**Kick-off: single-well reagent reservoir**

Laboratories running 96-channel pipetting robots lose costly reagent in the bottom of their troughs. We want a disposable, open, single-well reservoir in microplate format, also usable with hand multichannel pipettes. Plan on 500,000 a year.

**Must fit**
- ANSI/SLAS footprint 127.76 x 85.48 mm, within 0.25; corner radius 3.18 mm; flange 2.41 mm high with a flat ledge of at least 1.27 mm.
- Gripper jaws set for a body 122.5 to 124.5 mm long and 80.5 to 82.3 mm wide.
- 96 tips, 12 x 8 at 9 mm pitch, the first 14.38 mm from the left edge and 11.24 mm from the back edge.
- Nest floors: the central 111 x 75 mm must clear the resting plane by 1 mm.
- Height no more than 35 mm.

**Must do**
- Serve twelve 96-well plates at 100 microlitres a well from one fill.
- Leave no more than 3 mL behind under a 96-channel head.
- Keep that fill in when tilted 7 degrees in any direction.
- Take a 15 N gripper squeeze without permanent set.
- Stack ten high when empty, without sliding off, and lift apart by hand.
- Show at a glance which way round it stands.
- Withstand buffers, 70% ethanol, dilute bleach and one empty autoclave cycle at 121 °C.
- Weigh no more than 45 g, since customers pay to ship and burn it.

**Cost**
Aim for 0.60 US dollars each ex works, tooling included, before packing and sterilising.

**Who makes it**
We are a mid-sized labware firm with thermoforming, ultrasonic welding, film sealing, injection and blow moulding, a clean room and a toolroom. Regular suppliers cover machined parts, rubber, extrusions, printed labels, contract sterilising and packaging.

**Design reasoning**

**1. What one fill means**

Twelve plates take 12 x 96 x 0.1 = 115.2 mL. With the permitted 3 mL left behind, the charge is 118 mL, so I work with 120 mL. The other loads are a 15 N squeeze, for which I design to 20 N, and the weight of nine empty reservoirs on the lowest in a stack.

**2. A floor that drains to 96 points**

Tips must stop about 0.5 mm above the floor, or they seal against it.

- *Flat floor:* 107.0 x 71.0 x 0.5 mm leaves 3.8 mL, over the limit.
- *Eight long grooves:* these hold less, but a 1 degree tilt over 107 mm shifts the level 1.9 mm, so one end runs dry first.
- *One dimple per tip:* chosen. Each is an inverted square pyramid on the 9 mm grid, 2 mm deep with 30 degree faces. The ridges between them are sharp, so no drop has a flat to sit on.

Below a tip 0.5 mm up, each dimple holds about 4.4 mm³, or 0.4 mL over all 96. Each low point is a flat, 1.75 mm across after its R0.6 edges, from which tip height is set. Its plane is 4.5 mm above the base.

Faces at 45 degrees around the same flat would be 3.5 mm deep and trap 11.5 mL below the ridges. At 30 degrees it is 6.6 mL, which matters to anyone with only 8 or 12 tips.

**3. Two walls, because tips and jaws want different widths**

- *One wall close round the dimples:* the trough is 73.8 mm wide outside, and the jaws need at least 80.5 mm.
- *One wall at jaw width:* the inside is about 121 x 79 mm. That leaves 6.5 mm of floor beyond the tip grid at each end, so the end tips must drain 15.5 mm of floor instead of 9. The long wall also has nothing behind it when squeezed.
- *Basin wall and outer wall, joined by a deck:* chosen. The basin is 107.4 x 71.4 mm at the rim. The outer wall is 124 x 82 mm at the flange and 123.3 x 81.3 mm at the deck, inside the jaw range throughout.

Filling the space between the walls would add about 1,410 mm² x 25.1 mm x 0.0009 g/mm³ = 32 g and break the mass limit. It stays hollow, as 24 pockets open below and closed by the deck. Spilled liquid therefore runs over the deck and cannot get between the walls from above.

**4. Height from the tilt**

The charge stands 21.4 mm above the base. The farthest corner is √(53.7² + 35.7²) = 64.5 mm from the centre, so 7 degrees raises the liquid there by 7.9 mm. The rim must be at least 29.3 mm up. I choose 31.4 mm, which leaves margin for slopping. The basin then holds about 197 mL to the brim, sold as 195 mL nominal. I rate the working fill at 130 mL, which stands 22.7 mm above the base and still stays in at 7 degrees.

**5. Material**

Polystyrene softens near 100 °C and fails the autoclave. Polycarbonate survives, but at 1.20 g/cm³ against 0.90 the same shape would weigh 52 g, and it costs more. Unpigmented medical polypropylene resists the listed liquids and weighs about 39 g.

**6. Ribs that share the squeeze**

Five ribs on each side and seven at each end bridge the walls, all in line with dimple ridges. Side ribs are 18 mm apart, end ribs 9 mm. If one side rib takes 20 N over its full height, the mean stress is 20 / (25.1 x 0.92) = 0.9 MPa. Bending of the walls governs instead: I estimate 0.3 mm of give at 15 N, still to be tested.

Basin wall and deck are 1.2 mm thick. The outer wall is 1.3 mm below a 0.1 mm step that runs round it at 19.4 mm height, and 1.2 mm above. The floor is 1.4 mm measured upright, or 1.2 mm square to the dimple faces, because its underside follows the dimples.

**7. Standing, stacking and facing the right way**

- The flange carries the reservoir. The floor's lowest underside is 3.1 mm up.
- After edge rounds, the flange's ledge is 1.32 mm wide along the sides and 1.46 mm at the ends.
- A recess 1.4 mm deep under the flange takes the next reservoir's deck. Eight lugs centre it with 0.25 mm of play each way. Even at full offset, at least 0.39 mm of flat deck bears along each side.
- Low beads carry the side ribs' line down the outer wall and add to the stack's rests.
- A 5.8 mm chamfer on the front left corner of the outer wall shows the orientation. The flange keeps all four corners, as the nest needs.

**8. One shot, straight pull**

Thermoforming is cheap, but a sheet cannot form ribs between two walls. Welding in a separate basin adds a second moulding, a joint and a leak path. At 500,000 a year and the cost aim, one injection moulding wins.

That settles the draft. At 0.5 degree a side, the side pocket cores taper from 3.0 to 2.6 mm over 25.1 mm, nearly 10 to 1. The ribs grow from 0.7 mm at the foot to 1.14 mm under the deck. At 1 degree the ribs would reach 1.6 mm, thicker than the walls, and the cores would thin to 2.3 mm.

The gate is in the deck's far right corner, in a seat 3 mm across and 0.2 mm deep. A gate in the basin would fill the mould more evenly but mark a wetted face. The price is a long flow: about 145 mm across plus up to 31 mm down, some 147 times the 1.2 mm wall. This calls for an easy-flowing grade.

**Making**

1. Build a two-part tool, parted under the flange, without slides. The fixed half forms the outside, deck and basin; the moving half forms the recess, pockets and underside.
2. Vent the pocket cores at the rib feet.
3. Mould in the clean room through one hot tip. There is no sprue to trim.
4. Eject with a stripper plate under the flange and pins under the deck in the 16 end and corner pockets, so all marks stay on dry faces.

**Assembly and packing**

There are no bought parts and nothing is joined.

1. Remove by robot; inspect for short fill, flash and warp.
2. Gauge samples after a day or two, once shrinkage has settled.
3. Leak-test each lot.
4. Stack, bag and box; send the sterile version for sterilising.

**Check against the brief**

| Target | Verdict |
|---|---|
| Footprint within 0.25 mm | Drawn at nominal; to be tested, as 0.25 mm is only 0.2% of the length in shrinkage |
| Corners, flange and ledge | Met: R3.18, 2.41 mm high, ledge at least 1.32 mm |
| Jaw range | Met: 123.3 to 124 x 81.3 to 82 mm |
| Tip grid | Met as drawn: first dimple (127.76 - 99) / 2 = 14.38 mm from the left, (85.48 - 63) / 2 = 11.24 mm from the back |
| Hand multichannel pipettes | Not yet met: the 9 mm grid suits 8 or 12 tips, but the flats need grooves against sealing, see below |
| Nest clearance 1 mm | Met: 3.1 mm |
| Height 35 mm | Met: 31.4 mm |
| Twelve plates | Met: 120 mL charge |
| 3 mL left | 0.4 mL by geometry; clinging liquid to be tested |
| 7 degree tilt | Met: 8.8 degrees across the diagonal, held still |
| 15 N squeeze | To be tested |
| Stack of ten | Located by recess and lugs; stability and lifting apart to be tested |
| Orientation | Met: chamfered corner |
| Liquids and autoclave | Material suits; warp after 121 °C to be tested |
| 45 g | Met: about 39 g |
| 0.60 dollars | Not costed; served by one piece, polypropylene, a tool without slides and no trimming. Resin, press time and the tool's share must be added up before release |

**Trade-offs and open points**

- With 8 or 12 tips, liquid below the ridges must be collected dimple by dimple.
- A tip driven onto a flat can seal. I can't accept this for hand pipettes, which have no height stop: each flat needs a small groove that keeps the tip open, not in the model yet.
- The flange still fits the nest when turned half a turn; only the chamfer warns the user.
- The side cores are slender, and the keyed corner fills last.
- Ribs nearly as thick as the deck may show as faint sink marks.
- The lugs' lead-in ramps leave only 0.3 mm of upright face at the ends and 0.5 mm at the sides. The deck's R0.3 edge faces most of that, so the stack centres on a narrow line. Whether that holds ten is open; if they slip, the 0.5 mm lead-in must shrink to leave more upright face.
- Polypropylene turns brittle in a freezer, so cold drops are not covered.

design.py (build123d, millimetres) builds the pieces and their assembly, and ends with product, the parts list, where each made piece names the folder of its shop programs. Its other words: bodies: what moves as one, the first standing still; order: each copy with the way it comes from, and how far; carries: the load of its use; yearly: how many are made in a year; spec: the ratings, loads, sizes and flows of such a product.

FILE: design.py
from math import radians, tan

from build123d import *


# Flange: SBS plate (ANSI/SLAS 1 footprint, ANSI/SLAS 3 short flange with a flat ledge of 1.27 or more)
length, width, height = 127.76, 85.48, 31.4
flange_height, flange_radius, flange_edge = 2.41, 3.18, 0.2
recess_depth, flange_wall = 1.4, 1.4  # takes the deck of the next reservoir in a stack
lug_width, lug_play = 0.8, 0.25  # eight lugs in the recess centre that deck
side_lug_pitch, end_lug_pitch = 90, 54
lead_in = 0.5  # at the mouths of basin and recess

# Walls, and the deck that joins and closes them at the top
draft_angle, root_radius = 0.5, 0.3
wall, deck = 1.2, 1.2
body_length, body_width, body_radius, deck_edge = 124, 82, 1.9, 0.3  # SBS top, at the flange
key_chamfer = 5.8  # shows which way round the reservoir stands
band_height, band_step = 19.4, 0.1
basin_length, basin_width = 107.4, 71.4  # inside, at the rim
wet_radius = 0.6  # in every inside corner that the reagent touches
gate_x, gate_y, gate_seat_d, gate_seat_depth = 58, 37.5, 3, 0.2  # the gate's mark, sunk in a dry corner of the deck

# Floor: wells 96 (ANSI/SLAS 4), A1 at 14.38 and 11.24 from the flange's edges
columns, rows, pitch = 12, 8, 9
dimple_low, dimple_depth, dimple_slope = 4.5, 2, 30  # each ends in a small flat, from which the tips' height is set
floor = 1.4  # measured upright; the underside follows the dimples

# Ribs between the two walls
side_ribs, side_rib_pitch = 5, 2 * pitch
end_ribs, end_rib_pitch = 7, pitch
rib_foot = 0.7  # thickness at the lower edge, from which the draft widens it
tail_width, tail_depth = 0.6, 0.5  # the side ribs run on down the outer wall as stacking rests

lean = tan(radians(draft_angle))
skirt = wall + band_step  # the outer wall below the band
ridge = dimple_low + dimple_depth
underside = ridge - floor  # foot of the basin wall and of the ribs


def drafted(plan, start, end, angle=draft_angle):
    """Prisms on a plan at height start, whose sides lean in by angle toward height end."""
    neutral = Plane(origin=(0, 0, start), z_dir=(0, 0, end - start))
    prisms = [Solid.extrude(Pos(Z=start) * face, (0, 0, end - start)) for face in plan.faces()]
    return [prism.draft(prism.faces().sort_by(Axis.Z)[1:-1], neutral, angle) for prism in prisms]


def body_plan(z, inset=0):
    """The outer wall's outline at height z, set in by inset."""
    with BuildSketch() as plan:
        Rectangle(body_length, body_width)
        chamfer(plan.vertices().group_by(Axis.X)[0].sort_by(Axis.Y)[0], key_chamfer)
        fillet(plan.vertices(), body_radius)
        offset(amount=-inset - (z - flange_height) * lean)
    return plan.sketch


def stacking_recess():
    """The room inside the flange, less the lugs, with a lead-in that runs on up their feet."""
    size_x, size_y = length - 2 * flange_wall, width - 2 * flange_wall
    seat = body_plan(height, band_step - lug_play).bounding_box().size
    with BuildPart() as recess:
        with BuildSketch():
            RectangleRounded(size_x, size_y, flange_radius - flange_wall)
        extrude(amount=recess_depth, taper=draft_angle)
        fillet(recess.edges().group_by(Axis.Z)[-1], root_radius)
        with BuildSketch(mode=Mode.PRIVATE) as lugs:
            with GridLocations(side_lug_pitch, size_y, 2, 2):
                Rectangle(lug_width, size_y - seat.Y)
            with GridLocations(size_x, end_lug_pitch, 2, 2):
                Rectangle(size_x - seat.X, lug_width)
        add(drafted(lugs.sketch, recess_depth, 0), mode=Mode.SUBTRACT)
        with BuildSketch():
            RectangleRounded(size_x + 2 * lead_in, size_y + 2 * lead_in, flange_radius - flange_wall + lead_in)
        extrude(amount=recess_depth, taper=45)
    return recess.part


def pocket_cores():
    """The 24 pockets that the ribs leave between outer wall and basin wall: open below, closed by the deck."""
    grow = wall - (height - underside) * lean
    with BuildSketch() as plan:
        add(body_plan(underside, skirt))
        RectangleRounded(basin_length + 2 * grow, basin_width + 2 * grow, wet_radius + wall, mode=Mode.SUBTRACT)
        with GridLocations(side_rib_pitch, 0, side_ribs, 1):
            Rectangle(rib_foot, width, mode=Mode.SUBTRACT)
        with GridLocations(0, end_rib_pitch, 1, end_ribs):
            Rectangle(length, rib_foot, mode=Mode.SUBTRACT)
    cores = drafted(plan.sketch, underside, height - deck)
    return [core.fillet(root_radius, core.edges() - core.edges().group_by(Axis.Z)[0]) for core in cores]


def funnel(size_x, size_y, low):
    """An inverted pyramid with its flat at height low, size_x by size_y at the ridges, and carried on as far above them."""
    flare = 2 * dimple_depth / tan(radians(dimple_slope))
    with BuildSketch() as mouth:
        Rectangle(size_x + flare, size_y + flare)
    return drafted(mouth.sketch, low + 2 * dimple_depth, low, 90 - dimple_slope)


def dimple_field(low, radius=0):
    """The dimples, with their flats at height low and their valleys rounded, under a block that reaches the deck."""
    top = low + 2 * dimple_depth
    with BuildPart() as dimple:
        add(funnel(pitch, pitch, low))
        if radius:
            fillet(dimple.edges() - dimple.edges().group_by(Axis.Z)[-1], radius)
        with BuildSketch():
            Rectangle(pitch, pitch)
        extrude(amount=top, mode=Mode.INTERSECT)
    with BuildPart() as field:
        with BuildSketch(Plane.XY.offset(top)):
            Rectangle(columns * pitch, rows * pitch)
        extrude(amount=height - top)
        with GridLocations(pitch, pitch, columns, rows):
            add(dimple.part)
    return field.part


def basin_room():
    """The room that the reagent fills: a trough whose walls blend into the outer dimples' slopes, less the ridges."""
    with BuildSketch() as mouth:
        Rectangle(basin_length, basin_width)
    with BuildPart() as room:
        add(funnel(columns * pitch, rows * pitch, dimple_low))
        add(drafted(mouth.sketch, height, ridge))
        add(drafted(mouth.sketch, height, 0), mode=Mode.INTERSECT)
        fillet(room.edges() - room.edges().group_by(Axis.Z)[-1], wet_radius)
        add(dimple_field(dimple_low, wet_radius), mode=Mode.INTERSECT)
    return room.part


def make_reservoir():
    with BuildPart() as reservoir:
        # Flange
        with BuildSketch():
            RectangleRounded(length, width, flange_radius)
        extrude(amount=flange_height, taper=draft_angle)
        fillet(reservoir.edges().group_by(Axis.Z)[-1], flange_edge)

        # Body, below and above the band's edge
        add(drafted(body_plan(flange_height), flange_height, band_height))
        ledge = reservoir.faces().filter_by(Plane.XY).sort_by(Axis.Z)[1]
        fillet(ledge.inner_wires()[0].edges(), flange_edge)
        add(drafted(body_plan(band_height, band_step), band_height, height))
        fillet(reservoir.edges().group_by(Axis.Z)[-1], deck_edge)

        # From below: the recess, the hollow under the basin with the rib tails, and the pockets
        add(stacking_recess(), mode=Mode.SUBTRACT)
        with BuildSketch(mode=Mode.PRIVATE) as hollow:
            add(body_plan(recess_depth, skirt))
            with GridLocations(side_rib_pitch, body_width - 2 * skirt, side_ribs, 2):
                Rectangle(tail_width, 2 * tail_depth, mode=Mode.SUBTRACT)
        add(drafted(hollow.sketch, recess_depth, underside), mode=Mode.SUBTRACT)
        add(pocket_cores(), mode=Mode.SUBTRACT)

        # Dimpled floor and basin
        add(dimple_field(dimple_low - floor))
        add(basin_room(), mode=Mode.SUBTRACT)
        fillet(reservoir.faces().sort_by(Axis.Z)[-1].inner_wires()[0].edges(), lead_in)

        # Gate seat
        with BuildSketch(Plane.XY.offset(height)), Locations((gate_x, gate_y)):
            Circle(gate_seat_d / 2)
        extrude(amount=-gate_seat_depth, taper=45, mode=Mode.SUBTRACT)
    return reservoir.part


if __name__ == "__main__":
    assembly = Compound(children=[
        Location() * make_reservoir(),  # Reservoir-1
    ])

# Use: weights and forces in N, travels in mm; pouring in N mm against degrees
grams = 39
nominal_ml, working_ml = 195, 130  # it is sold by what it holds to the brim, and filled to two thirds of that
empty, filled, brimful = (round((grams + ml) * 0.00981, 2) for ml in (0, working_ml, nominal_ml))
lift, nest_depth, grip_give = 40, 5, 0.3
tip_gap = 0.5  # tips stop so far above the dimples' flats, which keeps their ends open
tip_travel = height - dimple_low - tip_gap
clip = "the nest's spring clip on the flange"
in_nest = "weights worked; the clip's force is a usual value"
pinch = {"grip": "Reservoir-1", "at": [0, -body_width / 2, height / 2], "source": "worked"}  # over the middle side rib

product = {
    "name": "Single-well reagent reservoir, 195 mL",
    "yearly": 500000,
    "pieces": {"Reservoir": {"folder": "reservoir", "material": "PP medical", "finish": "clear"}},
    "bodies": {"reservoir": ["Reservoir-1"]},
    "order": [{"put": ["Reservoir-1"]}],
    "carries": [{"on": ["Reservoir-1"], "newtons": round(brimful - empty, 1)}],
    "spec": {
        "size": [length, width, height],
        "grams": grams,
        "millilitres": {"to the brim": nominal_ml, "working fill": working_ml},
        "mates": [["Reservoir-1", face] for face in ("SBS plate", "SBS top", "wells 96", "pitch 9")],  # one well over 96 dimples
        "wetted": ["Reservoir-1"],
        "meets": ["water", "ethanol", "bleach", "autoclave"],
        "range_c": [-20, 121],  # 121 only empty and unloaded, in the autoclave
        "loads": [{"on": "Reservoir-1", "newtons": 20, "way": [0, 1, 0], "at": pinch["at"]}],
        "acts": [
            {"act": "lift", "mate": "bench", **pinch, "from": 0, "to": lift, "by": ["weight"],
             "curve": [[0, 0], [0.2, empty], [lift, empty]]},
            {"act": "plate in nest", "mate": "SBS nest", **pinch, "from": 0, "to": nest_depth, "by": [clip], "source": in_nest,
             "curve": [[0, -empty], [nest_depth - flange_height, -empty], [3.4, 3], [4.9, 1.5], [nest_depth, 10]]},
            {"act": "lower tips into the dimples", "mate": "tip 200", "hold": "Reservoir-1", "at": [pitch / 2, pitch / 2, height],
             "from": 0, "to": tip_travel, "by": ["nothing: the pipette moves, and its tips stop clear of the floor"], "source": "worked",
             "curve": [[0, 0], [tip_travel, 0]]},
            {"act": "plate grip", "mate": "gripper", **pinch, "from": 0, "to": grip_give, "by": ["outer walls, deck and ribs"],
             "curve": [[0, 0], [grip_give, 15]]},
            {"act": "take out of nest, filled", "mate": "SBS nest", **pinch, "from": 0, "to": lift, "by": ["weight with reagent", clip], "source": in_nest,
             "curve": [[0, 0], [0.2, filled + 1.8], [flange_height, filled], [lift, filled]]},
            {"act": "pour out", "mate": "waste vessel", **pinch, "from": 0, "to": 120, "by": ["the reagent running to one end"],
             "curve": [[0, 0], [9, -11], [17, -18], [30, -13], [60, -3], [90, 0], [120, 0]]},
        ],
    },
}
